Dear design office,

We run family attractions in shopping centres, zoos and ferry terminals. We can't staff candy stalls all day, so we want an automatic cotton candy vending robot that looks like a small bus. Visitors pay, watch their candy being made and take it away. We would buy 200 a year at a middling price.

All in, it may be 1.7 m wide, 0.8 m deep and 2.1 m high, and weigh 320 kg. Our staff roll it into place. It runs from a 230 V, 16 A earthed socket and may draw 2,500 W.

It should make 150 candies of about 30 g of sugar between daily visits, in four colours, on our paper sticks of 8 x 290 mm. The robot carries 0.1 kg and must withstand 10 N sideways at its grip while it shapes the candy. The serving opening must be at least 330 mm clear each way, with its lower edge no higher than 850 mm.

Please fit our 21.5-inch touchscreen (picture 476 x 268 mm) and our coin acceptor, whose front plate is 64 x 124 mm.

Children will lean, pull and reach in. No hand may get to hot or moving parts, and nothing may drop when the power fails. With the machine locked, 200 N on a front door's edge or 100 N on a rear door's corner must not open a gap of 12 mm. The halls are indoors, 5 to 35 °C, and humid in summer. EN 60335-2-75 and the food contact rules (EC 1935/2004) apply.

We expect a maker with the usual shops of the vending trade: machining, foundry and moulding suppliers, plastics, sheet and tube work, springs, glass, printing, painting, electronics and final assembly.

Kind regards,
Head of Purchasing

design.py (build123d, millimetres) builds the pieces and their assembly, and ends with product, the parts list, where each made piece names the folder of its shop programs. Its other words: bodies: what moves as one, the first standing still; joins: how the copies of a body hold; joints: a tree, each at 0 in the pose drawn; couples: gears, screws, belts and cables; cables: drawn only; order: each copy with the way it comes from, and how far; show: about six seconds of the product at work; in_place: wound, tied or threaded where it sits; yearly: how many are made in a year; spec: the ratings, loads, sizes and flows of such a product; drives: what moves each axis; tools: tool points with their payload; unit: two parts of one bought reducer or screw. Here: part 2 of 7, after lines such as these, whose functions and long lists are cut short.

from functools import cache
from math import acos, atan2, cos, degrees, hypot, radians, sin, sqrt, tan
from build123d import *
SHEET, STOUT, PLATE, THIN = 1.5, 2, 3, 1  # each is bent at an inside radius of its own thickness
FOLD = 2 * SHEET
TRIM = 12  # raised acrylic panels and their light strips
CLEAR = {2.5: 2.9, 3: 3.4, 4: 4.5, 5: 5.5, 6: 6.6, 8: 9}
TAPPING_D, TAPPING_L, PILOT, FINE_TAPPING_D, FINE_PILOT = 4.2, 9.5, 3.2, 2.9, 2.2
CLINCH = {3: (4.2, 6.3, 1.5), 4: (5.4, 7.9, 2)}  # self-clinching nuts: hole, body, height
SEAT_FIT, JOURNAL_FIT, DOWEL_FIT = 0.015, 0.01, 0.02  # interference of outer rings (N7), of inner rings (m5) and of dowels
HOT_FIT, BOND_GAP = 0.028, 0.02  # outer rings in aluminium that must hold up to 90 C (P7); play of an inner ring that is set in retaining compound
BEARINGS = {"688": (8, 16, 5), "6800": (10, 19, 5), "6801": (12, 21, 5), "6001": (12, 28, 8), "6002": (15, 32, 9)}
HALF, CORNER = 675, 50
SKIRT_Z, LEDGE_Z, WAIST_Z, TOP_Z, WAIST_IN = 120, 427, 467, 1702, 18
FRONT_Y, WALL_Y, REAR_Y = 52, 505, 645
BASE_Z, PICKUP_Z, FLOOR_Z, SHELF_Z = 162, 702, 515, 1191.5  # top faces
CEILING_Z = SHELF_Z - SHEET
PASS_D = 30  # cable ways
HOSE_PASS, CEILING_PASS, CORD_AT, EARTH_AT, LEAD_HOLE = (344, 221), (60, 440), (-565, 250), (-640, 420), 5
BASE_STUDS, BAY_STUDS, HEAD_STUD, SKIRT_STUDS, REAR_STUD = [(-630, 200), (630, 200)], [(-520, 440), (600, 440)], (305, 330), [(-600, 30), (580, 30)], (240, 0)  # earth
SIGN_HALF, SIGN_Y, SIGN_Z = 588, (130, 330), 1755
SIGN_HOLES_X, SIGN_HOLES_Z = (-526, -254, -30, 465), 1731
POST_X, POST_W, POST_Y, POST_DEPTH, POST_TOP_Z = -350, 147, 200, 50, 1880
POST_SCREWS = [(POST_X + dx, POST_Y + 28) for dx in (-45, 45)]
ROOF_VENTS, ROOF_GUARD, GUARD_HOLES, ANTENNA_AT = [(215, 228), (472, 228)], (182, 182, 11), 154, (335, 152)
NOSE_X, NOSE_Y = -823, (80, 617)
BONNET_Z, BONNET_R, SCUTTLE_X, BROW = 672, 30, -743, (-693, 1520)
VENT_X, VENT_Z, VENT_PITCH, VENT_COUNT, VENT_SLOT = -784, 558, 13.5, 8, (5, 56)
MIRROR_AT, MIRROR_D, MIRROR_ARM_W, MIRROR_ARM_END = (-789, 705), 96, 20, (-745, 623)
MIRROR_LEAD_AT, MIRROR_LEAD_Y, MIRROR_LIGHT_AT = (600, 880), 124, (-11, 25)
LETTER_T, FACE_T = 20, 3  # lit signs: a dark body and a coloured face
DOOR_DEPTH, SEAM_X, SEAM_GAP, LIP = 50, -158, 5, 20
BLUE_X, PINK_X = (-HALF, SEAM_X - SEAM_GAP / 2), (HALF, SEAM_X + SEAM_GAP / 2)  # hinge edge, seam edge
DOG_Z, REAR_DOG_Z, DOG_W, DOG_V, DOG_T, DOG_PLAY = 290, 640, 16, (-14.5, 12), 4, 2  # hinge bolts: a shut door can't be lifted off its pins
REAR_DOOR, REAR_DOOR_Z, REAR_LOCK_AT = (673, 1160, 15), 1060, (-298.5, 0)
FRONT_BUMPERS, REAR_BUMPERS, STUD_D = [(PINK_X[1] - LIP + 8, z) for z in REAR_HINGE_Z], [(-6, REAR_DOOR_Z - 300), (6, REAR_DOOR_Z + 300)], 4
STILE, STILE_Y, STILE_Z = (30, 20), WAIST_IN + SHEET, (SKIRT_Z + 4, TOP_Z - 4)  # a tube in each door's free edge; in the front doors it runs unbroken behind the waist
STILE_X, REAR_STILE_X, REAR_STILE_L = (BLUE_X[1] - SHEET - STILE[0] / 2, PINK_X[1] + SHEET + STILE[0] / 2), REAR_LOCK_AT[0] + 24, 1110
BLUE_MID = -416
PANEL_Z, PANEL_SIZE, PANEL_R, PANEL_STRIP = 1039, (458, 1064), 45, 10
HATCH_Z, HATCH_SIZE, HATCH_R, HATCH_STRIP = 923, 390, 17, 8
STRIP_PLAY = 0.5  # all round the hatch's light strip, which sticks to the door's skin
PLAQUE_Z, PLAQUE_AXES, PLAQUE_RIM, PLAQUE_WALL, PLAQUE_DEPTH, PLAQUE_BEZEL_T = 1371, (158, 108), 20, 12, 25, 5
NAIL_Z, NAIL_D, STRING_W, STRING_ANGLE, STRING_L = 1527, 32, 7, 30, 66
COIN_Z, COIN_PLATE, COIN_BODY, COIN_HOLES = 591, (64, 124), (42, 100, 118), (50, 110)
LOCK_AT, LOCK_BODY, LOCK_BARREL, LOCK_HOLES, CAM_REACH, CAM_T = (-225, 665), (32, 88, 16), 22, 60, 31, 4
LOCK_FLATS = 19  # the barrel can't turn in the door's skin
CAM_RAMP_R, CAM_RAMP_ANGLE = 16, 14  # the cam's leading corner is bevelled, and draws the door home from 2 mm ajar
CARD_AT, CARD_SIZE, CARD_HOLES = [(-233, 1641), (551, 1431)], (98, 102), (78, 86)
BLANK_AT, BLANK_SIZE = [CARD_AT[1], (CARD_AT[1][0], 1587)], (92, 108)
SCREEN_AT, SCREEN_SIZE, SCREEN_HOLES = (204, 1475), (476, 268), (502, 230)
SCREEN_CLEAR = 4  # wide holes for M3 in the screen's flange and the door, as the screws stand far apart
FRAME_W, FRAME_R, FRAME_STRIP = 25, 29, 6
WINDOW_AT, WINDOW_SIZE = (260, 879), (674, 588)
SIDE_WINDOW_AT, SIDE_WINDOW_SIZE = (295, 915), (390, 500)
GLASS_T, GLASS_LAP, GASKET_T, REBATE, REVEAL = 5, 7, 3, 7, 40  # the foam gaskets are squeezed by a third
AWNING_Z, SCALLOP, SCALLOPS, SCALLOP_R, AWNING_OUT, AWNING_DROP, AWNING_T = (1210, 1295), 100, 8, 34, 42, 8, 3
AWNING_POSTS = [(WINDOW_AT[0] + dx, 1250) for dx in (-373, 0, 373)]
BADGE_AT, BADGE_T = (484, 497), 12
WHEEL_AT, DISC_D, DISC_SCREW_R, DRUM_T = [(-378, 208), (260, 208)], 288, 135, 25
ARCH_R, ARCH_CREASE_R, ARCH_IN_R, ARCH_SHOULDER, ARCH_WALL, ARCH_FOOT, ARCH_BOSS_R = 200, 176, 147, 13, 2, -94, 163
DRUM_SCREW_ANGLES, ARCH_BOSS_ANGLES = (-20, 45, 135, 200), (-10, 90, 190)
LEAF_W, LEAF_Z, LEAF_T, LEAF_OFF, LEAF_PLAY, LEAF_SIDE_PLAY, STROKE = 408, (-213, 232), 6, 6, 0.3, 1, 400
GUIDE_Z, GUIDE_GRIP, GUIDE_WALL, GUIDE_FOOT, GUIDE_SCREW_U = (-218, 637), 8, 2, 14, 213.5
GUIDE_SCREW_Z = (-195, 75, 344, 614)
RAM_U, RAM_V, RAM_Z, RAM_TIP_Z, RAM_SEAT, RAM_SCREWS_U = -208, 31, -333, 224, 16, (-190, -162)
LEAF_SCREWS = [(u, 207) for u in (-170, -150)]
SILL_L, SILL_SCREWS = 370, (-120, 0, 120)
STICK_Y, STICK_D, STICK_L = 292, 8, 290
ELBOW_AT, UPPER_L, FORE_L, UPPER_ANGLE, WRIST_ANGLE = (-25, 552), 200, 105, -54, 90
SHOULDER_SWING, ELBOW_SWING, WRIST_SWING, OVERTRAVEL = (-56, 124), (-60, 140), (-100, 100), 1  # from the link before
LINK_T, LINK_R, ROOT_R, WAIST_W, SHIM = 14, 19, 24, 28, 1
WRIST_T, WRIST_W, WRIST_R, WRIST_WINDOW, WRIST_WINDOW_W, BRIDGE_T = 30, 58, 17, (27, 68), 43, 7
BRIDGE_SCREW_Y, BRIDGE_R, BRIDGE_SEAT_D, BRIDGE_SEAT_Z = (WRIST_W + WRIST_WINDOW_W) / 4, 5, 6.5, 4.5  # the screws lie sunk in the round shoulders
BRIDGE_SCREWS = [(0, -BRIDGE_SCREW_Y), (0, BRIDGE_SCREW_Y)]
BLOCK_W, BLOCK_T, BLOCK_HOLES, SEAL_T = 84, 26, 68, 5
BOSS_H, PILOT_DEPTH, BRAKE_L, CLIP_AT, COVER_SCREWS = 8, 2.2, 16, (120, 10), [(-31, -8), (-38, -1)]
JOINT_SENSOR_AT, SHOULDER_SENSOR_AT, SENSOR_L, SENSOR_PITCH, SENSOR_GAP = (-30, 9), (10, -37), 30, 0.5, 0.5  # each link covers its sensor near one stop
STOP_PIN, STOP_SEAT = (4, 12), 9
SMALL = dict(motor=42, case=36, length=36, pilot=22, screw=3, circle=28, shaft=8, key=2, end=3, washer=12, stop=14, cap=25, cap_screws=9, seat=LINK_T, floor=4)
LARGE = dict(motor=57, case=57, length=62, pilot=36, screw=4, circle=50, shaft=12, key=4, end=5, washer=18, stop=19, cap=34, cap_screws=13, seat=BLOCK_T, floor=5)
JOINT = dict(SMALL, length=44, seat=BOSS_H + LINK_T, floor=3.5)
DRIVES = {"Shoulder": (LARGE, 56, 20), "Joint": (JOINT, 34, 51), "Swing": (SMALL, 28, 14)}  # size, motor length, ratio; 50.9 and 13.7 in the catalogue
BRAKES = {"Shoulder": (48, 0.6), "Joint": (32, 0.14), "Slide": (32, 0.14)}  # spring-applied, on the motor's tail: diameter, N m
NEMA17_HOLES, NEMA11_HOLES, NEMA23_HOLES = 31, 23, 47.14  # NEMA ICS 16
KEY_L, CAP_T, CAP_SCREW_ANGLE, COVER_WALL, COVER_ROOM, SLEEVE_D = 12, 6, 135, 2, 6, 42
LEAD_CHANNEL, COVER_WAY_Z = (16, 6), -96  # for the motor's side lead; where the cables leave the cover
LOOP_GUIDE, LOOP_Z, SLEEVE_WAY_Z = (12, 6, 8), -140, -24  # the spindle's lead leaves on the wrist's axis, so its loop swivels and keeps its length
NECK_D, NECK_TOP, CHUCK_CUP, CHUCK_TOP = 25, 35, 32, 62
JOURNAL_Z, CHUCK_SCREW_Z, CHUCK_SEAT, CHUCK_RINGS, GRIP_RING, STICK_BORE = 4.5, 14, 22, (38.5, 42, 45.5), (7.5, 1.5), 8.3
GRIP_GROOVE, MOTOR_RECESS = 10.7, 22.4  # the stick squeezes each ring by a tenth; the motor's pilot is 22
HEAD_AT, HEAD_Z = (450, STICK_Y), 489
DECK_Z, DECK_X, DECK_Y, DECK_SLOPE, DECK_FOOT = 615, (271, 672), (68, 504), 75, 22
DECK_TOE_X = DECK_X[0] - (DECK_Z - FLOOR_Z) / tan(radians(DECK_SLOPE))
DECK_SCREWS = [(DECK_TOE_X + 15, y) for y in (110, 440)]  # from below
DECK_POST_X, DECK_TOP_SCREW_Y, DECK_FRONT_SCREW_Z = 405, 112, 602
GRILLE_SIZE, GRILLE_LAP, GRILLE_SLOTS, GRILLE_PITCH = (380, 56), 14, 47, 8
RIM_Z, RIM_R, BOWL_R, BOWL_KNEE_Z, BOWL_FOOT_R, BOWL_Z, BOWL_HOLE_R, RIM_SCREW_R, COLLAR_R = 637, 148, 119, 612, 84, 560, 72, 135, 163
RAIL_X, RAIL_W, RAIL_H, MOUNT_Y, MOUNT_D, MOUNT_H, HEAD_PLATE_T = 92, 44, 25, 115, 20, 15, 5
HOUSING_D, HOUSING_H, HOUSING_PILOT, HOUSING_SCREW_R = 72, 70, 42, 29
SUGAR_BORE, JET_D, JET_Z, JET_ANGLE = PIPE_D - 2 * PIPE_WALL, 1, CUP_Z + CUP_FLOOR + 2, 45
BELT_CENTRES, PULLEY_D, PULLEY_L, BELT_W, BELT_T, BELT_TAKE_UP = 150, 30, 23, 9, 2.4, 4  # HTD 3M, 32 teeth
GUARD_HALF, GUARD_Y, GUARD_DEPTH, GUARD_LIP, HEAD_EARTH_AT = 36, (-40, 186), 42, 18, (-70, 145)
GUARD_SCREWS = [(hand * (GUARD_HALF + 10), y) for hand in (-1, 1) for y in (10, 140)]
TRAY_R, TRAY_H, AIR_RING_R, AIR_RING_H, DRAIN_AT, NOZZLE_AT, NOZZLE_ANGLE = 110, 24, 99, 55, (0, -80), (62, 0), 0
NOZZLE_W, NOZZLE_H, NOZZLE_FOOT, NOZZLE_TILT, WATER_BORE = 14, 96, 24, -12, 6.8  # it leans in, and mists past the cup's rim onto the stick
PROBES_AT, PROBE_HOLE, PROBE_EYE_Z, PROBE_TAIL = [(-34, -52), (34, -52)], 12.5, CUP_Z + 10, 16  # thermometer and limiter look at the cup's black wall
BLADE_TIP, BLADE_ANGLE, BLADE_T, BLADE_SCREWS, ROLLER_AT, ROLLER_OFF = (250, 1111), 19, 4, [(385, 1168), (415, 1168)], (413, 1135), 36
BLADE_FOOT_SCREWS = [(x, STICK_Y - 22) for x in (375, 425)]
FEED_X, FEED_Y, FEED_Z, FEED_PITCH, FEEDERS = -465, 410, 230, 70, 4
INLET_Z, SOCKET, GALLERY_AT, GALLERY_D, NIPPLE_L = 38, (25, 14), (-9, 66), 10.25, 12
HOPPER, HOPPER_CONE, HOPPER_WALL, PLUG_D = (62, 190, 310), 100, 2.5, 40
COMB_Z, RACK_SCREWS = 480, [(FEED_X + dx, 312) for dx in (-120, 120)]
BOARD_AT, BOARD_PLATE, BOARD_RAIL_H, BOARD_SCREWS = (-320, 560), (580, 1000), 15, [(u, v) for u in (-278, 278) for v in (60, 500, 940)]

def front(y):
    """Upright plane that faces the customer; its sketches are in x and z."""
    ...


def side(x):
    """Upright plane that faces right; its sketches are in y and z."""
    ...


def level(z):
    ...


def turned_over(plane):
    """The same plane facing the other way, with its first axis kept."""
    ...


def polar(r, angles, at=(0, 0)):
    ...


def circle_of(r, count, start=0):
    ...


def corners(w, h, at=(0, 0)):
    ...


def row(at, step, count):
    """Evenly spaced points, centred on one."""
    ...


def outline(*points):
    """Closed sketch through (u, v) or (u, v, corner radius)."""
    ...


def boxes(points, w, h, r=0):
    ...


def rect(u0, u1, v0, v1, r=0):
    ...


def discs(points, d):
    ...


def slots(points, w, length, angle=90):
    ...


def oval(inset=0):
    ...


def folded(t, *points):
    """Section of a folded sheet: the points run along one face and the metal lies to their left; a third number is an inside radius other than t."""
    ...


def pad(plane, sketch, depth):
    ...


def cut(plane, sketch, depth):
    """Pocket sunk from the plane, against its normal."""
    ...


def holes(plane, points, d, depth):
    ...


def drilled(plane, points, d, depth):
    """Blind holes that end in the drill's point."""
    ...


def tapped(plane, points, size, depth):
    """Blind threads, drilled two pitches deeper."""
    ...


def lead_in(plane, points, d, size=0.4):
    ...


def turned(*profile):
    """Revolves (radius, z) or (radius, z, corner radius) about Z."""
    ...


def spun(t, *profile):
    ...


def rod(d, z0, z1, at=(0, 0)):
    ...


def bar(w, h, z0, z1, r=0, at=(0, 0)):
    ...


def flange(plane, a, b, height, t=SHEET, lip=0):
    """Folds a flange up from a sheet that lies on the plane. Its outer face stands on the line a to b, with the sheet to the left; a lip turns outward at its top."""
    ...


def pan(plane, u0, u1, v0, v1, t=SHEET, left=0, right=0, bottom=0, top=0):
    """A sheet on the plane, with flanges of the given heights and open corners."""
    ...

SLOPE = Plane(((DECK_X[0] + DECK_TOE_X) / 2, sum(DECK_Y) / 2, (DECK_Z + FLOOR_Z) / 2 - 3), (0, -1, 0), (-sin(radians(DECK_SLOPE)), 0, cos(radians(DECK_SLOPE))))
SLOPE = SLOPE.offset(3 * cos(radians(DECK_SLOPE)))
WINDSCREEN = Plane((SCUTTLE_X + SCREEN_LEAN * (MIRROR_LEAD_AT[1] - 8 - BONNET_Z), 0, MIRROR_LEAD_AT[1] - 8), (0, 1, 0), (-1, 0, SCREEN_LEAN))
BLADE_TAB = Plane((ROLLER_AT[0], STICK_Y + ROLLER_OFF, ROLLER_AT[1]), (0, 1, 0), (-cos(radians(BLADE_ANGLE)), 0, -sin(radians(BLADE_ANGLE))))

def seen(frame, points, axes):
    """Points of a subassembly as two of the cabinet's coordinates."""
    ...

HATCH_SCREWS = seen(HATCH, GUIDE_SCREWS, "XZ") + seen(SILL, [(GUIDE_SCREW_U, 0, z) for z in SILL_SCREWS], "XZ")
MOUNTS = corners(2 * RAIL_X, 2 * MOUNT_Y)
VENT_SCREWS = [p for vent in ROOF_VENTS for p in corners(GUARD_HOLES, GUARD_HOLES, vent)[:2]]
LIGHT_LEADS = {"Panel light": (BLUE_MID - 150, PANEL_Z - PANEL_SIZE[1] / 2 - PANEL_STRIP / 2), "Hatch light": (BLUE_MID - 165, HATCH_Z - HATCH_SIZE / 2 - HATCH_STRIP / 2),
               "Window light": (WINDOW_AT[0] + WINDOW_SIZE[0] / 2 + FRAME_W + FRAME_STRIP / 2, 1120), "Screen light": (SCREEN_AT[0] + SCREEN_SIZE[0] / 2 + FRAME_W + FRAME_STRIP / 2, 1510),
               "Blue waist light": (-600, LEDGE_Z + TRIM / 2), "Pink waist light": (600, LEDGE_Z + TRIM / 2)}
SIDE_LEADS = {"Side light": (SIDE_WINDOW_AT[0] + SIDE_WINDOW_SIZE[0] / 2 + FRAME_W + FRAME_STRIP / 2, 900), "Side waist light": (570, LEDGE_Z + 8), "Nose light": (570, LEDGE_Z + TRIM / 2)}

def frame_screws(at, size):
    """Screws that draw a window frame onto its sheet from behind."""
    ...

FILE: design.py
def make_panel_rail():
    with BuildPart() as rail:
        pan(turned_over(Plane.XY), -15, 15, -BOARD_PLATE[1], 0, STOUT, left=BOARD_RAIL_H, right=BOARD_RAIL_H)
        holes(Plane.XY, [(0, v) for u, v in BOARD_SCREWS if u > 0], CLINCH[4][0], STOUT)
    return rail.part


def make_bin_comb():
    half, reach = FEEDERS * FEED_PITCH / 2 + 15, 130
    with BuildPart() as comb:  # keeps the sugar bins upright
        pan(turned_over(level(COMB_Z)), FEED_X - half, FEED_X + half, -WALL_Y, reach - WALL_Y, STOUT, bottom=25)
        cut(level(COMB_Z), boxes(row((FEED_X, FEED_Y - INLET_Z), (FEED_PITCH, 0), FEEDERS), HOPPER[0] + 1, HOPPER[1] + 2, 4), STOUT)
    return comb.part


def make_sign_base():
    height = SIGN_Z - TOP_Z
    with BuildPart() as base:
        pan(turned_over(level(SIGN_Z)), -SIGN_HALF, SIGN_HALF, -SIGN_Y[1], -SIGN_Y[0], left=height, right=height, bottom=height, top=height)
        holes(front(SIGN_Y[0]), [(x, SIGN_HOLES_Z) for x in SIGN_HOLES_X], 6, SHEET)
        holes(level(SIGN_Z), ROOF_VENTS, 120, SHEET)
        holes(level(SIGN_Z), [ANTENNA_AT], 12, SHEET)
        holes(level(SIGN_Z), POST_SCREWS + VENT_SCREWS, PILOT, SHEET)
    return base.part


def make_sign_post():
    with BuildPart() as post:
        pan(turned_over(front(POST_Y)), POST_X - POST_W / 2, POST_X + POST_W / 2, -POST_TOP_Z, -SIGN_Z, left=POST_DEPTH, right=POST_DEPTH, top=POST_DEPTH)
        holes(level(SIGN_Z + SHEET), POST_SCREWS, CLEAR[4], SHEET)
    return post.part


# ---- Nose

def nose_band(inset, z0, z1):
    x, y0, y1 = NOSE_X + inset, NOSE_Y[0] + inset, NOSE_Y[1] - inset
    pad(level(z0), folded(SHEET, (-HALF, y1), (x, y1), (x, y0), (-HALF, y0)), z1 - z0)


def make_nose_skirt():
    with BuildPart() as skirt:
        nose_band(0, SKIRT_Z, LEDGE_Z - SHEET)
    return skirt.part


def make_nose_waist():
    with BuildPart() as waist:
        nose_band(WAIST_IN, LEDGE_Z, WAIST_Z)
        holes(side(NOSE_X + WAIST_IN + SHEET), [SIDE_LEADS["Nose light"]], LEAD_HOLE, SHEET)
    return waist.part


def make_nose_ledge():
    with BuildPart() as ledge:
        pad(Plane.XY, outline((-HALF, NOSE_Y[0]), (-HALF, NOSE_Y[1]), (NOSE_X, NOSE_Y[1], FOLD), (NOSE_X, NOSE_Y[0], FOLD)), SHEET)
        cut(level(SHEET), rect(NOSE_X + 40, -HALF - 20, NOSE_Y[0] + 40, NOSE_Y[1] - 40, 10), SHEET)
    return ledge.part


def make_nose_cheek():
    bottom = WAIST_Z + SHEET
    with BuildPart() as cheek:
        pad(front(SHEET), outline((NOSE_X, bottom), (-HALF, bottom), (-HALF, BROW[1]), (*BROW, FOLD), (SCUTTLE_X, BONNET_Z, SHEET), (NOSE_X, BONNET_Z, BONNET_R)), SHEET)
        cut(front(0), slots([(VENT_X + k * VENT_PITCH, VENT_Z) for k in range(VENT_COUNT)], *VENT_SLOT), SHEET)
    return cheek.part


def make_nose_wrap():
    with BuildPart() as wrap:
        pad(front(NOSE_Y[1] - SHEET), folded(SHEET, (-HALF, BROW[1]), BROW, (SCUTTLE_X, BONNET_Z), (NOSE_X, BONNET_Z, BONNET_R - SHEET), (NOSE_X, WAIST_Z + SHEET)),
            NOSE_Y[1] - NOSE_Y[0] - 2 * SHEET)
        holes(WINDSCREEN, [(MIRROR_LEAD_Y, 0)], PASS_D, SHEET)
    return wrap.part


def mirror_arm():
    x, (end, z), w = -5, (MIRROR_ARM_END[0] - MIRROR_AT[0], MIRROR_ARM_END[1] - MIRROR_AT[1]), MIRROR_ARM_W / 2
    return outline((x - w, 0), (x - w, z - w, 2 * w + 4), (end, z - w, 2), (end, z + w, 2), (x + w, z + w, 4), (x + w, 0))


def make_mirror_body():
    with BuildPart() as body:
        rod(MIRROR_D, 0, LETTER_T)
        pad(Plane.XY, mirror_arm(), LETTER_T)
    return body.part


def make_mirror_face():
    with BuildPart() as face:
        rod(MIRROR_D, 0, FACE_T)
    return face.part


def make_mirror_arm_face():
    with BuildPart() as face:
        pad(Plane.XY, mirror_arm(), FACE_T)
        holes(level(FACE_T), [(0, 0)], MIRROR_D + 0.6, FACE_T)
    return face.part


# ======== Doors

DOOR_BACK = turned_over(front(0))  # its sketches are in x and -z
WHEEL_SCREWS = polar(DISC_SCREW_R, DRUM_SCREW_ANGLES) + polar(ARCH_BOSS_R, ARCH_BOSS_ANGLES)
LOCK_SCREWS = row((0, 0), (0, LOCK_HOLES), 2)


def moved(points, at):
    return [(u + at[0], v + at[1]) for u, v in points]


def stile_notch(edges):
    """Way for the stile through a level flange."""
    hinge, seam = edges
    return rect(seam, seam + (SHEET + STILE[0] + 0.5) * (1 if hinge > seam else -1), STILE_Y, DOOR_DEPTH)


def barrel_section(at, play=0):
    return discs([at], LOCK_BARREL + play) & boxes([at], LOCK_FLATS + play, 2 * LOCK_BARREL)


def door_face(edges, seam_depth, lip=0):
    hinge, seam = edges
    inner, bottom = seam + FOLD * (1 if hinge > seam else -1), WAIST_Z + FOLD
    pad(front(SHEET), outline((hinge, bottom), (inner, bottom), (inner, TOP_Z), (hinge, TOP_Z, CORNER)), SHEET)
    flange(DOOR_BACK, (max(hinge, inner), -WAIST_Z), (min(hinge, inner), -WAIST_Z), DOOR_DEPTH - FOLD)
    ends = [(seam, -bottom), (seam, -TOP_Z)]
    flange(DOOR_BACK, *(ends if hinge > seam else ends[::-1]), seam_depth, lip=lip)
    cut(level(WAIST_Z + SHEET), stile_notch(edges), SHEET)


def door_rim(edges):
    hinge, seam = edges
    path = [(hinge, WAIST_Z + FOLD), (hinge, TOP_Z, CORNER - SHEET), (seam + FOLD * (1 if hinge > seam else -1), TOP_Z)]
    pad(front(DOOR_DEPTH), folded(SHEET, *(path if hinge > seam else path[::-1])), DOOR_DEPTH - SHEET)


def door_waist(edges):
    hinge, seam = edges
    x = hinge - WAIST_IN * (1 if hinge > seam else -1)
    path = [(seam, WAIST_IN), (x, WAIST_IN), (x, DOOR_DEPTH)]
    pad(level(LEDGE_Z), folded(SHEET, *(path if hinge > seam else path[::-1])), WAIST_Z - LEDGE_Z)


def door_skirt(edges, wheel, stud):
    pan(DOOR_BACK, min(edges), max(edges), -LEDGE_Z, -SKIRT_Z, left=DOOR_DEPTH, right=DOOR_DEPTH, bottom=DOOR_DEPTH, top=DOOR_DEPTH)
    holes(front(0), moved(WHEEL_SCREWS, wheel), CLEAR[4], SHEET)
    holes(level(LEDGE_Z), [stud], STUD_D, SHEET)
    cut(level(LEDGE_Z), stile_notch(edges), SHEET)


def stile(length):
    bar(*STILE, 0, length, 2 * STOUT)
    cut(level(length), boxes([(0, 0)], STILE[0] - 2 * STOUT, STILE[1] - 2 * STOUT, STOUT), length)


def make_front_stile():
    with BuildPart() as tube:
        stile(STILE_Z[1] - STILE_Z[0])
    return tube.part


def make_rear_stile():
    with BuildPart() as tube:
        stile(REAR_STILE_L)
    return tube.part


def make_blue_face():
    with BuildPart() as face:
        door_face(BLUE_X, DOOR_DEPTH - SHEET)
        cut(front(0), boxes([(BLUE_MID, HATCH_Z)], HATCH_SIZE, HATCH_SIZE, HATCH_R), SHEET)
        cut(front(0), boxes([(BLUE_MID, COIN_Z)], COIN_BODY[0] + 1, COIN_BODY[1] + 1, 6), SHEET)
        cut(front(0), barrel_section(LOCK_AT, 0.5), SHEET)
        holes(front(0), corners(*COIN_HOLES, (BLUE_MID, COIN_Z)) + moved(LOCK_SCREWS, LOCK_AT), CLEAR[4], SHEET)
        holes(front(0), HATCH_SCREWS, CLEAR[3], SHEET)
        holes(front(0), corners(*CARD_HOLES, CARD_AT[0]), FINE_PILOT, SHEET)
        holes(front(0), [LIGHT_LEADS["Panel light"], LIGHT_LEADS["Hatch light"]], LEAD_HOLE, SHEET)
    return face.part


def make_pink_face():
    with BuildPart() as face:
        door_face(PINK_X, DOOR_DEPTH, LIP)  # the blue door shuts on the lip
        cut(front(0), boxes([WINDOW_AT], *WINDOW_SIZE, 3), SHEET)
        cut(front(0), boxes([SCREEN_AT], *SCREEN_SIZE, 1), SHEET)
        cut(front(0), boxes(BLANK_AT, *BLANK_SIZE, 1), SHEET)
        holes(front(0), frame_screws(WINDOW_AT, WINDOW_SIZE), CLEAR[3], SHEET)
        holes(front(0), corners(*SCREEN_HOLES, SCREEN_AT), SCREEN_CLEAR, SHEET)
        holes(front(0), AWNING_POSTS, CLEAR[4], SHEET)
        holes(front(0), [LIGHT_LEADS["Window light"], LIGHT_LEADS["Screen light"]], LEAD_HOLE, SHEET)
    return face.part


def make_blue_rim():
    with BuildPart() as rim:
        door_rim(BLUE_X)
        cut(level(TOP_Z), rect(PINK_X[1] - LIP - 2, BLUE_X[1], DOOR_DEPTH - FOLD, DOOR_DEPTH), SHEET)  # clears the pink door's lip
    return rim.part


def make_pink_rim():
    with BuildPart() as rim:
        door_rim(PINK_X)
    return rim.part


def make_blue_waist():
    with BuildPart() as waist:
        door_waist(BLUE_X)
        holes(front(WAIST_IN - SHEET), [LIGHT_LEADS["Blue waist light"]], LEAD_HOLE, 2 * FOLD)
    return waist.part


def make_pink_waist():
    with BuildPart() as waist:
        door_waist(PINK_X)
        holes(front(WAIST_IN - SHEET), [LIGHT_LEADS["Pink waist light"]], LEAD_HOLE, 2 * FOLD)
    return waist.part


def make_blue_skirt():
    with BuildPart() as skirt:
        door_skirt(BLUE_X, WHEEL_AT[0], SKIRT_STUDS[0])
    return skirt.part


def make_pink_skirt():
    with BuildPart() as skirt:
        door_skirt(PINK_X, WHEEL_AT[1], SKIRT_STUDS[1])
    return skirt.part


def make_window_liner():
    w, h = WINDOW_SIZE[0] / 2, WINDOW_SIZE[1] / 2
    with BuildPart() as liner:
        pad(Plane.XY, folded(SHEET, (w, -h), (-w, -h), (-w, h)), REVEAL)
    return liner.part


def make_blanking_plate():
    with BuildPart() as plate:
        bar(BLANK_SIZE[0] + 24, BLANK_SIZE[1] + 24, 0, SHEET, 4)
    return plate.part


def make_card_backing():
    with BuildPart() as plate:
        bar(BLANK_SIZE[0] + 24, BLANK_SIZE[1] + 24, 0, SHEET, 4)
        holes(level(SHEET), corners(*CARD_HOLES), FINE_PILOT, SHEET)
    return plate.part


def make_card_plate():
    with BuildPart() as plate:
        bar(*CARD_SIZE, 0, FACE_T, 4)
        holes(level(FACE_T), corners(*CARD_HOLES), CLEAR[3], FACE_T)
    return plate.part


def make_rear_door():
    w, h, depth = REAR_DOOR
    with BuildPart() as door:
        pan(Plane.XY, -w / 2, w / 2, -h / 2, h / 2, left=depth, right=depth, bottom=depth, top=depth)
        cut(level(SHEET), slots(row((40, -400), (20, 0), 16) + row((40, 400), (20, 0), 16), 6, 100), SHEET)
        cut(level(SHEET), barrel_section(REAR_LOCK_AT, 0.5), SHEET)
        holes(level(SHEET), moved(LOCK_SCREWS, REAR_LOCK_AT), CLEAR[4], SHEET)
        holes(level(SHEET), [REAR_STUD], STUD_D, SHEET)
    return door.part


def make_lock_cam():
    with BuildPart() as cam:
        pad(Plane.XY, rect(-9, CAM_REACH, -9, 9, 6), CAM_T)
        cut(level(CAM_T), boxes([(0, 0)], 8.2, 8.2), CAM_T)
        ramp = Plane((*polar(CAM_RAMP_R, [45])[0], CAM_T), z_dir=(*polar(sin(radians(CAM_RAMP_ANGLE)), [45])[0], cos(radians(CAM_RAMP_ANGLE))))
        split(bisect_by=ramp, keep=Keep.BOTTOM)
    return cam.part


def make_hinge_bolt():
    """Welded inside a door's hinge edge, with y = 0 at the hinge; its nose swings into a slot of the frame."""
    root, nose = DOG_V
    with BuildPart() as bolt:
        pad(level(-DOG_T / 2), outline((0, root, 2), (DOG_W, root), (DOG_W, nose, 4), (3, nose, 3), (3, -1), (0, -1)), DOG_T)
    return bolt.part


# ---- Trim; each piece but the awning lies on z = 0 and faces +z

def nail_and_string(play=0):
    with BuildSketch() as sketch:
        Circle(NAIL_D / 2 + play)
        for angle in (-90 - STRING_ANGLE, -90 + STRING_ANGLE):
            with Locations(*polar(STRING_L / 2, [angle])):
                SlotOverall(STRING_L + 2 * play, STRING_W + 2 * play, rotation=angle)
    return sketch.sketch


def make_blue_panel():
    def local(points):
        return moved(points, (-BLUE_MID, -PANEL_Z))

    top, coin, opening = level(TRIM), (0, COIN_Z - PANEL_Z), HATCH_SIZE + 2 * (HATCH_STRIP + STRIP_PLAY)
    with BuildPart() as panel:
        bar(*PANEL_SIZE, 0, TRIM, PANEL_R)
        cut(top, boxes([(0, HATCH_Z - PANEL_Z)], opening, opening, HATCH_R + HATCH_STRIP + STRIP_PLAY), TRIM)
        cut(top, boxes([coin], COIN_BODY[0] + 1, COIN_BODY[1] + 1, 6), TRIM)
        cut(top, Pos(0, NAIL_Z - PANEL_Z) * nail_and_string(0.2), TRIM)
        holes(top, local([LOCK_AT]), LOCK_BARREL + 0.5, TRIM)
        holes(top, corners(*COIN_HOLES, coin) + local(moved(LOCK_SCREWS, LOCK_AT)), CLEAR[4], TRIM)
        tapped(turned_over(Plane.XY), [(u, -v) for u, v in local(HATCH_SCREWS)], 3, 8)
    return panel.part


def make_nail_inlay():
    with BuildPart() as inlay:
        pad(Plane.XY, nail_and_string(), 10)
    return inlay.part


def make_plaque_wall():
    with BuildPart() as wall:
        pad(Plane.XY, oval(), PLAQUE_DEPTH)
        cut(level(PLAQUE_DEPTH), oval(PLAQUE_WALL), PLAQUE_DEPTH)
    return wall.part


def make_plaque_face():
    with BuildPart() as face:
        pad(Plane.XY, oval(PLAQUE_WALL + 0.5), FACE_T)
    return face.part


def make_plaque_bezel():
    with BuildPart() as bezel:
        pad(Plane.XY, oval(), PLAQUE_BEZEL_T)
        cut(level(PLAQUE_BEZEL_T), oval(PLAQUE_RIM), PLAQUE_BEZEL_T)
    return bezel.part


def surround(size, screws):
    bar(size[0] + 2 * FRAME_W, size[1] + 2 * FRAME_W, 0, TRIM, FRAME_R)
    cut(level(TRIM), boxes([(0, 0)], *size, 1), TRIM)
    tapped(turned_over(Plane.XY), screws, 3, 8)


def glazing_frame(size):
    surround(size, frame_screws((0, 0), size))
    cut(turned_over(Plane.XY), boxes([(0, 0)], size[0] + 2 * GLASS_LAP + 2, size[1] + 2 * GLASS_LAP + 2, 5), REBATE)  # rebate


def make_screen_bezel():
    with BuildPart() as bezel:
        surround(SCREEN_SIZE, corners(*SCREEN_HOLES))
    return bezel.part


def make_window_frame():
    with BuildPart() as frame:
        glazing_frame(WINDOW_SIZE)
    return frame.part


def make_side_frame():
    with BuildPart() as frame:
        glazing_frame(SIDE_WINDOW_SIZE)
    return frame.part


def gasket(size):
    bar(size[0] + 2 * GLASS_LAP, size[1] + 2 * GLASS_LAP, 0, GASKET_T, 5)
    cut(level(GASKET_T), boxes([(0, 0)], *size, 3), GASKET_T)


def make_window_gasket():
    with BuildPart() as ring:
        gasket(WINDOW_SIZE)
    return ring.part


def make_side_gasket():
    with BuildPart() as ring:
        gasket(SIDE_WINDOW_SIZE)
    return ring.part


def make_side_plate():
    with BuildPart() as plate:
        bar(220, 80, 0, FACE_T, 10)
    return plate.part


def make_awning():
    (bottom, top), left = AWNING_Z, WINDOW_AT[0] - SCALLOP * SCALLOPS / 2
    with BuildPart() as awning:
        pad(side(left), folded(AWNING_T, (-1, top), (-AWNING_OUT, top - AWNING_DROP, 10), (-AWNING_OUT, bottom)), SCALLOP * SCALLOPS)
        with BuildSketch(front(-AWNING_OUT)) as notches:
            add(rect(left, left + SCALLOP * SCALLOPS, bottom, bottom + SCALLOP_R - 5))
            add(boxes(row((WINDOW_AT[0], bottom + SCALLOP), (SCALLOP, 0), SCALLOPS), SCALLOP - 0.2, 2 * SCALLOP, SCALLOP_R), mode=Mode.SUBTRACT)
        extrude(notches.sketch, amount=-AWNING_T, mode=Mode.SUBTRACT)
        holes(front(-AWNING_OUT), AWNING_POSTS, CLEAR[4], AWNING_T)
    return awning.part


def make_awning_post():
    length = AWNING_OUT - AWNING_T
    with BuildPart() as post:
        turned((0, 0), (4.5, 0), (5, 0.5), (5, length - 0.5), (4.5, length), (0, length))
        tapped(level(length), [(0, 0)], 4, 10)
        tapped(turned_over(Plane.XY), [(0, 0)], 4, 10)
    return post.part


def badge_outline():
    return outline((-102, -17, 12), (-20, -19), (-18, -17), (50, -17), (52, -21), (86, -21, 4), (102, 17, 3), (56, 17), (55, 21), (4, 21, 3), (2, 15), (-14, 15), (-14, 21),
                   (-32, 21), (-34, 15), (-58, 15), (-58, 21), (-86, 21, 3), (-88, 8), (-102, 8, 8))


def make_badge_body():
    with BuildPart() as body:
        pad(Plane.XY, badge_outline(), BADGE_T)
    return body.part


def make_badge_face():
    with BuildPart() as face:
        pad(Plane.XY, badge_outline(), FACE_T)
    return face.part


def make_wheel_drum():
    with BuildPart() as drum:
        rod(DISC_D + 3, 0, DRUM_T)
        holes(level(DRUM_T), [(0, 0)], 2 * DISC_SCREW_R - 24, DRUM_T)
        tapped(level(DRUM_T), circle_of(DISC_SCREW_R, 4), 4, 12)
        tapped(turned_over(Plane.XY), [(u, -v) for u, v in polar(DISC_SCREW_R, DRUM_SCREW_ANGLES)], 4, 12)
    return drum.part


def make_wheel_disc():
    with BuildPart() as disc:
        rod(DISC_D, 0, SHEET)
        holes(level(SHEET), circle_of(DISC_SCREW_R, 4), CLEAR[4], SHEET)
    return disc.part


def arch_body(inset, bottom=0):
    """The arch as a solid, less a wall; the forming tool is the same shape."""
    height, lean = DRUM_T + ARCH_WALL - inset, tan(radians(4))
    slope = atan2(DRUM_T + ARCH_WALL - ARCH_SHOULDER, ARCH_R - ARCH_CREASE_R)
    with BuildPart() as body:
        turned((ARCH_IN_R + inset + bottom * lean, bottom), (ARCH_R - inset - bottom * lean, bottom),
               (ARCH_R - inset - ARCH_SHOULDER * lean, ARCH_SHOULDER - inset * (1 - sin(slope)) / cos(slope), 6 - inset),
               (ARCH_CREASE_R - inset * tan(slope / 2), height, 6 - inset), (ARCH_IN_R + inset + height * lean, height, 6 - inset))
        foot = Plane((0, ARCH_FOOT, 0), (1, 0, 0), (0, 1, -lean)).offset(inset)
        split(bisect_by=foot)
        fillet([edge for face in body.faces().filter_by(foot) for edge in face.edges() if edge.center().Z > bottom + 1], 2.5 - inset)
    return body.part


def make_arch():
    with BuildPart() as arch:
        add(arch_body(0, 0.3))  # its trimmed edge stands clear of the skirt
        add(arch_body(ARCH_WALL, -1), mode=Mode.SUBTRACT)
    return arch.part


def make_arch_boss():
    with BuildPart() as boss:
        rod(16, 0, DRUM_T)
        tapped(turned_over(Plane.XY), [(0, 0)], 4, 12)
    return boss.part


# ---- Sliding doors: x across the opening, y out of the wall

def make_door_leaf():
    with BuildPart() as leaf:
        pad(front(LEAF_OFF + LEAF_T), rect(-LEAF_W / 2, LEAF_W / 2, *LEAF_Z, 4), LEAF_T)
        holes(front(LEAF_OFF), LEAF_SCREWS, CLEAR[4], LEAF_T)
    return leaf.part


def guide_section():
    lip, web = LEAF_W / 2 - GUIDE_GRIP, LEAF_W / 2 + LEAF_SIDE_PLAY
    low, high, back, toe = LEAF_OFF - LEAF_PLAY, LEAF_OFF + LEAF_T + LEAF_PLAY, web + GUIDE_WALL, web + GUIDE_FOOT
    return [(web, 0), (toe, 0), (toe, GUIDE_WALL), (back, GUIDE_WALL), (back, high + GUIDE_WALL), (lip, high + GUIDE_WALL), (lip, high + 1), (lip + 2, high), (web, high),
            (web, low), (lip + 2, low), (lip, low - 1), (lip, low - GUIDE_WALL), (web, low - GUIDE_WALL)]


def make_door_guide():
    with BuildPart() as guide:
        pad(level(GUIDE_Z[0]), outline(*guide_section()), GUIDE_Z[1] - GUIDE_Z[0])
        holes(front(0), [(GUIDE_SCREW_U, z) for z in GUIDE_SCREW_Z], CLEAR[3], GUIDE_WALL)
    return guide.part

def make_sill_guide():
    with BuildPart() as guide:  # holds the lower edge of the shut hatch
        pad(level(-SILL_L / 2), outline(*guide_section()), SILL_L)
        holes(front(0), [(GUIDE_SCREW_U, z) for z in SILL_SCREWS], CLEAR[3], GUIDE_WALL)
    return guide.part


def make_leaf_bracket():
    """It is screwed to the end of the lift's rod, whose self-locking screw holds the leaf shut, open or anywhere between."""
    foot, top, reach = LEAF_OFF + LEAF_T, RAM_TIP_Z + PLATE, RAM_V + 12
    (left, z), (right, _) = LEAF_SCREWS
    with BuildPart() as bracket:
        pad(side(left - 10), folded(PLATE, (reach, top), (foot, top), (foot, z - 10)), right - left + 20)
        pad(level(RAM_TIP_Z), rect(RAM_U - 12, left - 10, RAM_V - 10, reach), PLATE)
        holes(front(foot), LEAF_SCREWS, CLEAR[4], PLATE)
        holes(level(top), [(RAM_U, RAM_V)], CLEAR[6], PLATE)
    return bracket.part


def make_lift_bracket():
    with BuildPart() as bracket:
        pan(front(RAM_SEAT), RAM_U - 15, RAM_SCREWS_U[1] + 12, RAM_Z - 4, RAM_Z + 40, STOUT, bottom=RAM_SEAT, top=RAM_SEAT)
        holes(front(RAM_SEAT - STOUT), [(u, RAM_Z + 18) for u in RAM_SCREWS_U], CLEAR[5], STOUT)
    return bracket.part


# ======== Arm; each link lies along +x from the axis that carries it, with its rear face on z = 0

REAR = turned_over(Plane.XY)  # its sketches are in x and -y


def flipped(points):
    return [(u, -v) for u, v in points]


def hub(size, swing, thickness):
    """Keyed bore and stop groove at the root of a link."""
    bore, key, top = size["shaft"], size["key"], level(thickness)
    holes(top, [(0, 0)], bore, thickness)
    cut(top, rect(0, bore / 2 + key / 2, -key / 2, key / 2), thickness)  # DIN 6885 keyway
    lead_in(REAR, [(0, 0)], bore, 0.3)
    with BuildSketch(REAR) as groove:
        with BuildLine(mode=Mode.PRIVATE) as path:
            CenterArc((0, 0), size["stop"], swing[0] - OVERTRAVEL - 180, swing[1] - swing[0] + 2 * OVERTRAVEL)
        SlotArc(path.edge(), STOP_PIN[0] + 0.6)
    extrude(groove.sketch, amount=-3, mode=Mode.SUBTRACT)


def cap_screws(size, angle):
    """The two screws of a cap, in a link that stands at that angle."""
    return circle_of(size["cap_screws"], 2, CAP_SCREW_ANGLE - angle)


def gearbox_screws(size):
    return circle_of(size["circle"] / 2, 4, 45)


def bearing_end(x):
    """Boss for a gearbox, and one bore for two 688 bearings and their spacer, with the stop pin, home sensor and cover threads at the far end of a link."""
    outer = BEARINGS["688"][1]
    top, boss, screws = level(LINK_T), REAR.offset(BOSS_H), moved(gearbox_screws(SMALL), (x, 0))
    rod(2 * LINK_R - 1, -BOSS_H, 0, (x, 0))
    holes(top, [(x, 0)], outer - 3, LINK_T + BOSS_H)
    holes(top, [(x, 0)], outer - SEAT_FIT, JOINT["seat"] - JOINT["floor"])
    lead_in(top, [(x, 0)], outer - SEAT_FIT)
    holes(boss, [(x, 0)], SMALL["pilot"] + 0.1, PILOT_DEPTH)
    holes(top, screws, CLEAR[3], LINK_T + BOSS_H)
    holes(top, screws, 6, 3.5)
    drilled(top, [(x - SMALL["stop"], 0)], STOP_PIN[0] - DOWEL_FIT, STOP_SEAT)
    holes(top, moved([JOINT_SENSOR_AT], (x, 0)), 5, LINK_T)
    tapped(REAR, flipped(moved(COVER_SCREWS, (x, 0))), 3, 8)


def make_upper_arm():
    with BuildPart() as link:
        with BuildSketch() as plan:
            with Locations((UPPER_L / 2, 0)):
                SlotCenterToCenter(UPPER_L, 2 * LINK_R)
            Circle(ROOT_R)
            fillet(plan.vertices().filter_by(lambda v: 0 < v.X < ROOT_R and abs(abs(v.Y) - LINK_R) < 0.01), 30)
        extrude(amount=LINK_T)
        hub(LARGE, SHOULDER_SWING, LINK_T)
        tapped(level(LINK_T), cap_screws(LARGE, UPPER_ANGLE), 2.5, 7)
        bearing_end(UPPER_L)
        tapped(REAR, flipped([CLIP_AT]), 3, 8)
        cut(REAR, slots([(UPPER_L / 3, 0)], 24, 66, 0), 9)  # lightening pocket
    return link.part


def make_forearm():
    with BuildPart() as link:
        with BuildSketch() as plan:
            with Locations((0, 0), (FORE_L, 0)):
                Circle(LINK_R)
            with Locations((FORE_L / 2, 0)):
                Rectangle(FORE_L, WAIST_W)
            fillet(plan.vertices().filter_by(lambda v: abs(abs(v.Y) - WAIST_W / 2) < 0.01), 40)
        extrude(amount=LINK_T)
        hub(SMALL, ELBOW_SWING, LINK_T)
        tapped(level(LINK_T), cap_screws(SMALL, 0), 2.5, 7)
        bearing_end(FORE_L)
        cut(REAR, slots([(FORE_L / 2 - 12, 0)], 16, 32, 0), 9)  # lightening pocket
    return link.part


def make_wrist_frame():
    (sill, top), w, inner = WRIST_WINDOW, WRIST_W / 2, WRIST_WINDOW_W / 2
    with BuildPart() as frame:
        pad(Plane.XY, outline((-LINK_R, -w, WRIST_R), (top, -w), (top, -inner), (sill, -inner, 4), (sill, inner, 4), (top, inner), (top, w), (-LINK_R, w, WRIST_R)), WRIST_T)
        hub(SMALL, WRIST_SWING, WRIST_T)
        holes(level(WRIST_T), [(0, 0)], SMALL["washer"] + 1, WRIST_T - LINK_T)
        tapped(level(WRIST_T), cap_screws(SMALL, WRIST_ANGLE), 2.5, 7)
        tapped(side(top), [(y, WRIST_T / 2) for y in (-BRIDGE_SCREW_Y, BRIDGE_SCREW_Y)], 3, 8)
    return frame.part


def make_spindle_bridge():
    (_, lower, width), (_, upper, _), w = BEARINGS["6800"], BEARINGS["6801"], WRIST_W / 2
    with BuildPart() as bridge:  # closes the wrist frame over the motor; a piece of its own
        pad(side(-WRIST_T / 2), outline((-w, 0), (w, 0), (w, BRIDGE_T, BRIDGE_R), (-w, BRIDGE_T, BRIDGE_R)), WRIST_T)
        rod(NECK_D, BRIDGE_T, NECK_TOP)
        holes(level(NECK_TOP), [(0, 0)], lower - 3, NECK_TOP)  # the neck carries the chuck in two bearings; the smaller drops through the seat of the larger
        holes(level(NECK_TOP), [(0, 0)], lower - SEAT_FIT, NECK_TOP - JOURNAL_Z)
        holes(level(NECK_TOP), [(0, 0)], lower + 0.2, NECK_TOP - JOURNAL_Z - width)
        holes(level(NECK_TOP), [(0, 0)], upper - SEAT_FIT, width)
        lead_in(level(NECK_TOP), [(0, 0)], upper - SEAT_FIT)
        holes(REAR, [(0, 0)], MOTOR_RECESS, PILOT_DEPTH)  # the motor floats here, and its shaft centres it in the chuck before its screws are tightened
        holes(side(NECK_D / 2), [(0, CHUCK_SCREW_Z)], 4, NECK_D / 2)  # way in for the set screw
        holes(level(BRIDGE_T), corners(NEMA11_HOLES, NEMA11_HOLES), CLEAR[2.5], BRIDGE_T)
        holes(level(BRIDGE_T), BRIDGE_SCREWS, BRIDGE_SEAT_D, BRIDGE_T - BRIDGE_SEAT_Z)
        holes(level(BRIDGE_T), BRIDGE_SCREWS, CLEAR[3], BRIDGE_T)
    return bridge.part


def make_spindle_sleeve():
    r, length = SLEEVE_D / 2, WRIST_WINDOW[1] - WRIST_WINDOW[0]
    with BuildPart() as sleeve:
        turned((r - 2, 0), (r - 0.5, 0), (r, -0.5), (r, 3 - length), (r - 3, -length), (0, -length), (0, 5 - length), (r - 2, 5 - length))
        holes(side(r), [(0, SLEEVE_WAY_Z)], 6, 4)  # cable way
    return sleeve.part


def stick_socket(seat, mouth, mouth_r, rings):
    """Profile of a funnel mouth, a bore and O-ring grooves, from the mouth down to the seat."""
    r, groove_r = STICK_BORE / 2, GRIP_GROOVE / 2
    grooves = [p for z in rings[::-1] for p in ((r, z + 1), (groove_r, z + 1), (groove_r, z - 1), (r, z - 1))]
    return [(mouth_r, mouth), (r, mouth - (mouth_r - r) / tan(radians(35))), *grooves, (r, seat)]


def make_chuck():
    tip, journal = ((BEARINGS[size][0] - BOND_GAP) / 2 for size in ("6800", "6801"))
    step, foot, cup = JOURNAL_Z + BEARINGS["6800"][2] + 0.5, NECK_TOP + SHIM, CHUCK_CUP / 2
    with BuildPart() as chuck:
        turned((2.5, JOURNAL_Z), (tip - 0.5, JOURNAL_Z), (tip, JOURNAL_Z + 0.5), (tip, step), (journal, step + 1), (journal, NECK_TOP),
               (journal + 1.2, NECK_TOP), (journal + 1.2, foot), (NECK_D / 2, foot),
               (cup, foot + 4), (cup, CHUCK_TOP - 0.5), (cup - 0.5, CHUCK_TOP), *stick_socket(CHUCK_SEAT, CHUCK_TOP, cup - 2, CHUCK_RINGS), (2.5, CHUCK_SEAT))
        holes(side(journal), [(0, CHUCK_SCREW_Z)], 3, journal)
    return chuck.part


def joint_cap(size):
    r, recess = size["cap"] / 2, size["washer"] / 2 + 0.5
    turned((0, CAP_T - 1.5), (recess, CAP_T - 1.5), (recess, 0), (r, 0), (r, CAP_T, 1), (0, CAP_T))
    holes(level(CAP_T), circle_of(size["cap_screws"], 2), CLEAR[2.5], CAP_T)


def make_joint_cap():
    with BuildPart() as cap:
        joint_cap(SMALL)
    return cap.part


def make_shoulder_cap():
    with BuildPart() as cap:
        joint_cap(LARGE)
    return cap.part


def make_shoulder_block():
    _, outer, width = BEARINGS["6001"]
    top = level(BLOCK_T)
    with BuildPart() as block:
        bar(BLOCK_W, BLOCK_W, 0, BLOCK_T, 8)
        holes(top, [(0, 0)], outer - 5, BLOCK_T)
        holes(top, [(0, 0)], outer - SEAT_FIT, 2 * width + SEAL_T)
        lead_in(top, [(0, 0)], outer - SEAT_FIT)
        holes(REAR, [(0, 0)], LARGE["pilot"] + 0.1, PILOT_DEPTH)
        for points, size, bore in ((gearbox_screws(LARGE), 4, 8), (corners(BLOCK_HOLES, BLOCK_HOLES), 5, 10)):
            holes(top, points, CLEAR[size], BLOCK_T)
            holes(top, points, bore, 12)
        drilled(top, [(-LARGE["stop"], 0)], STOP_PIN[0] - DOWEL_FIT, STOP_SEAT)
        holes(top, [SHOULDER_SENSOR_AT], 5, BLOCK_T)
    return block.part


def drive_length(joint):
    return DRIVES[joint][0]["length"] + DRIVES[joint][1] + BRAKE_L * (joint in BRAKES)


def make_motor_cover():
    inside, back = SMALL["motor"] + 1.5, -BOSS_H - drive_length("Joint") - COVER_ROOM
    outside, (wide, high), (guide, bore, long) = inside + 2 * COVER_WALL, LEAD_CHANNEL, LOOP_GUIDE
    with BuildPart() as cover:
        bar(outside, outside, back - COVER_WALL, 0, 8)
        fillet(cover.edges().group_by(Axis.Z)[0], 3)
        pad(level(back + 1), rect(-wide / 2 - COVER_WALL, wide / 2 + COVER_WALL, 0, outside / 2 + high, 4), -back - 1)
        pad(REAR, rect(COVER_SCREWS[1][0] - 4, 1 - outside / 2, -3, 12, 1), PLATE)  # the ear that is screwed to the link
        cut(Plane.XY, boxes([(0, 0)], inside, inside, 8 - COVER_WALL), -back)
        cut(Plane.XY, rect(-wide / 2, wide / 2, 0, inside / 2 + high, 2), -back - 1 - COVER_WALL)
        holes(Plane.XY, COVER_SCREWS, CLEAR[3], PLATE)
        cut(side(-inside / 2 + 1), slots([(0, COVER_WAY_Z)], 13, 26, 0), 2 * COVER_WALL)  # cable way
        rod(guide, back - COVER_WALL - long, back)  # guides the spindle's lead out on the axis
        holes(level(back), [(0, 0)], bore, COVER_WALL + long)
        lead_in(turned_over(level(back - COVER_WALL - long)), [(0, 0)], bore, 1.5)
    return cover.part


# ======== Deck, bowl and blade

def make_deck():
    (left, right), (near, far) = DECK_X, DECK_Y
    top, reach = turned_over(level(DECK_Z)), (DECK_Z - FLOOR_Z - 1) / tan(radians(DECK_SLOPE))
    with BuildPart() as deck:
        pad(front(far), folded(SHEET, (right, FLOOR_Z), (right, DECK_Z), (left, DECK_Z), (DECK_TOE_X, FLOOR_Z), (DECK_TOE_X + DECK_FOOT, FLOOR_Z)), far - near - FOLD)
        flange(top, (right - FOLD, -near), (left + FOLD, -near), 10)
        pad(front(near + SHEET), outline((left + FOLD, DECK_Z - 10), (left + FOLD - reach + 2, FLOOR_Z + 1), (right - FOLD, FLOOR_Z + 1), (right - FOLD, DECK_Z - 10)), SHEET)
        holes(level(DECK_Z), [HEAD_AT], 2 * BOWL_R + 10, SHEET)
        cut(SLOPE, boxes([(0, 0)], *GRILLE_SIZE, 2), SHEET)
        holes(SLOPE, row((0, 0), (GRILLE_SIZE[0] + GRILLE_LAP, 0), 2), CLEAR[3], SHEET)
        holes(level(FLOOR_Z + SHEET), DECK_SCREWS, PILOT, SHEET)
        holes(level(DECK_Z), [(DECK_POST_X, DECK_TOP_SCREW_Y)], CLEAR[4], SHEET)
        holes(front(near), [(DECK_POST_X, DECK_FRONT_SCREW_Z)], CLEAR[4], SHEET)
    return deck.part


def make_deck_grille():
    with BuildPart() as grille:
        bar(GRILLE_SIZE[0] + 2 * GRILLE_LAP, GRILLE_SIZE[1] + GRILLE_LAP, -SHEET, 0, 2)
        cut(Plane.XY, boxes(row((0, 0), (GRILLE_PITCH, 0), GRILLE_SLOTS), 3, GRILLE_SIZE[1] - 8), SHEET)
        holes(Plane.XY, row((0, 0), (GRILLE_SIZE[0] + GRILLE_LAP, 0), 2), FINE_PILOT, SHEET)
    return grille.part


def collar_profile():
    """Inside of the collar, upside down: its seat for the bowl lies on z = 0."""
    return [(BOWL_R + 4, SHEET), (RIM_R - 4, SHEET, 3), (COLLAR_R - 1, RIM_Z - THIN - DECK_Z)]


def make_collar():
    with BuildPart() as collar:
        spun(SHEET, *collar_profile()[::-1])
        holes(level(SHEET), circle_of(RIM_SCREW_R, 2), CLINCH[3][0], SHEET)
    return collar.part


def bowl_profile():
    """Inside of the bowl, from its bottom on z = 0."""
    return [(BOWL_HOLE_R, THIN), (BOWL_FOOT_R, THIN, 6), (BOWL_R - 2, BOWL_KNEE_Z - BOWL_Z, 10), (BOWL_R, RIM_Z - BOWL_Z, 2), (RIM_R, RIM_Z - BOWL_Z)]


def make_bowl():
    with BuildPart() as bowl:
        spun(THIN, *bowl_profile()[::-1])
        holes(level(RIM_Z - BOWL_Z), circle_of(RIM_SCREW_R, 2), CLEAR[3], THIN)
    return bowl.part


def make_blade():
    (x, z), rise, top = BLADE_TIP, tan(radians(BLADE_ANGLE)), CEILING_Z - 8
    heel = BLADE_SCREWS[1][0] + 12
    with BuildPart() as blade:
        pad(front(STICK_Y + BLADE_T / 2), outline((x - 9, z - 12, 7), (heel - 50, z - 12 + (heel - 41 - x) * rise, 30), (heel, top - 28, 4), (heel, top, 4), (heel - 62, top, 10),
                                                  (x - 14, z + 6, 7)), BLADE_T)
        holes(front(STICK_Y - BLADE_T / 2), BLADE_SCREWS, CLEAR[4], BLADE_T)
    return blade.part


def make_blade_bracket():
    face, left, right = STICK_Y + BLADE_T / 2, BLADE_FOOT_SCREWS[0][0] - 12, BLADE_FOOT_SCREWS[1][0] + 12
    web = turned_over(front(face))
    low, high = [(ROLLER_AT[0] + PLATE * cos(radians(BLADE_ANGLE)) - s * sin(radians(BLADE_ANGLE)), ROLLER_AT[1] + PLATE * sin(radians(BLADE_ANGLE)) + s * cos(radians(BLADE_ANGLE))) for s in (-10, 10)]
    root = [moved([p], polar(-2 * PLATE, [BLADE_ANGLE])[0])[0] for p in (low, high)]
    with BuildPart() as bracket:
        pad(side(left), folded(PLATE, (face + PLATE, CEILING_Z - 30), (face + PLATE, CEILING_Z), (BLADE_FOOT_SCREWS[0][1] - 10, CEILING_Z)), right - left)
        pad(front(face + PLATE), outline((left, CEILING_Z - 30), (left + 30, ROLLER_AT[1] - 2), (root[0][0] - 8, root[0][1] - 2), root[0], root[1], (root[1][0] - 2, CEILING_Z - 30)), PLATE)
        flange(web, (high[0], -high[1]), (low[0], -low[1]), ROLLER_OFF - BLADE_T / 2 + 10, PLATE)
        holes(front(face), BLADE_SCREWS, CLEAR[4], PLATE)
        holes(level(CEILING_Z), BLADE_FOOT_SCREWS, CLEAR[4], PLATE)
        holes(BLADE_TAB, [(0, 0)], 6.2, PLATE)
    return bracket.part


def make_blade_roller():
    with BuildPart() as roller:
        turned((4.1, 0), (28, 0), (28, 2), (9, 2), (9, 27.5), (28, 27.5), (28, 29.5), (4.1, 29.5))
    return roller.part


# ======== Spinning head; z = 0 is the top of its plate but for the cover

HOUSING_SCREWS = circle_of(HOUSING_SCREW_R, 4, 0)
COIL_SCREWS = circle_of(HOUSING_SCREW_R + 1, 2, 45)
MOTOR_SCREWS = corners(NEMA23_HOLES, NEMA23_HOLES, (0, BELT_CENTRES))
NOZZLE_HOLES = [(0, 0), (NOZZLE_FOOT - NOZZLE_W + 1, 0)]
NOZZLE_WAYS = seen(Pos(*NOZZLE_AT) * Rot(0, 0, NOZZLE_ANGLE), NOZZLE_HOLES, "XY")
PULLEY_Z = -HEAD_PLATE_T - PULLEY_L
SHAFT_END_Z = PULLEY_Z - 15
UNION_Z = SHAFT_END_Z - 1.5
JETS = Plane((0, 0, JET_Z), (0, 0, 1), (*polar(1, [JET_ANGLE])[0], 0))


def head_holes(top, depth):
    holes(top, HOUSING_SCREWS, CLEAR[5], depth)
    holes(top, NOZZLE_WAYS[:1], 12, depth)
    holes(top, NOZZLE_WAYS[1:], CLEAR[4], depth)
    holes(top, [DRAIN_AT], 20, depth)
    holes(top, PROBES_AT, PROBE_HOLE, depth)


def make_head_plate():
    with BuildPart() as plate:
        w, tail, end = RAIL_X + 15, GUARD_HALF + GUARD_LIP + 4, GUARD_Y[1] + 2
        pad(Plane.XY, outline((-w, -MOUNT_Y - 15, 10), (w, -MOUNT_Y - 15, 10), (w, MOUNT_Y + 15, 10), (tail, end, 10), (-tail, end, 10), (-w, MOUNT_Y + 15, 10)), -HEAD_PLATE_T)
        holes(Plane.XY, [(0, 0)], HOUSING_PILOT + 0.4, HEAD_PLATE_T)
        cut(Plane.XY, slots([(0, BELT_CENTRES)], 38.6, 38.6 + BELT_TAKE_UP), HEAD_PLATE_T)  # the motor slides to tension the belt
        cut(Plane.XY, slots(MOTOR_SCREWS, 5, 5 + BELT_TAKE_UP), HEAD_PLATE_T)
        holes(Plane.XY, [HEAD_EARTH_AT], CLEAR[4], HEAD_PLATE_T)
        holes(Plane.XY, MOUNTS, CLEAR[6], HEAD_PLATE_T)
        holes(Plane.XY, GUARD_SCREWS, 4, HEAD_PLATE_T)
        head_holes(Plane.XY, HEAD_PLATE_T)
    return plate.part


def tray_profile():
    return [(HOUSING_PILOT / 2 + 0.3, THIN), (TRAY_R - 5, THIN, 4), (TRAY_R, TRAY_H)]


def make_drip_tray():
    with BuildPart() as tray:
        spun(THIN, *tray_profile()[::-1])
        head_holes(level(THIN), THIN)
    return tray.part


def funnel_profile():
    return [(4, THIN), (8, THIN, 2), (22, 28, 2), (30, 28)]


def make_funnel():
    with BuildPart() as funnel:
        spun(THIN, *funnel_profile()[::-1])
    return funnel.part


def make_air_ring():
    with BuildPart() as ring:
        rod(2 * AIR_RING_R, 0, AIR_RING_H)
        holes(level(AIR_RING_H), [(0, 0)], 2 * (AIR_RING_R - THIN), AIR_RING_H)
        cut(level(AIR_RING_H), rect(0, AIR_RING_R + 1, -0.1, 0.1), AIR_RING_H)  # butt seam
    return ring.part
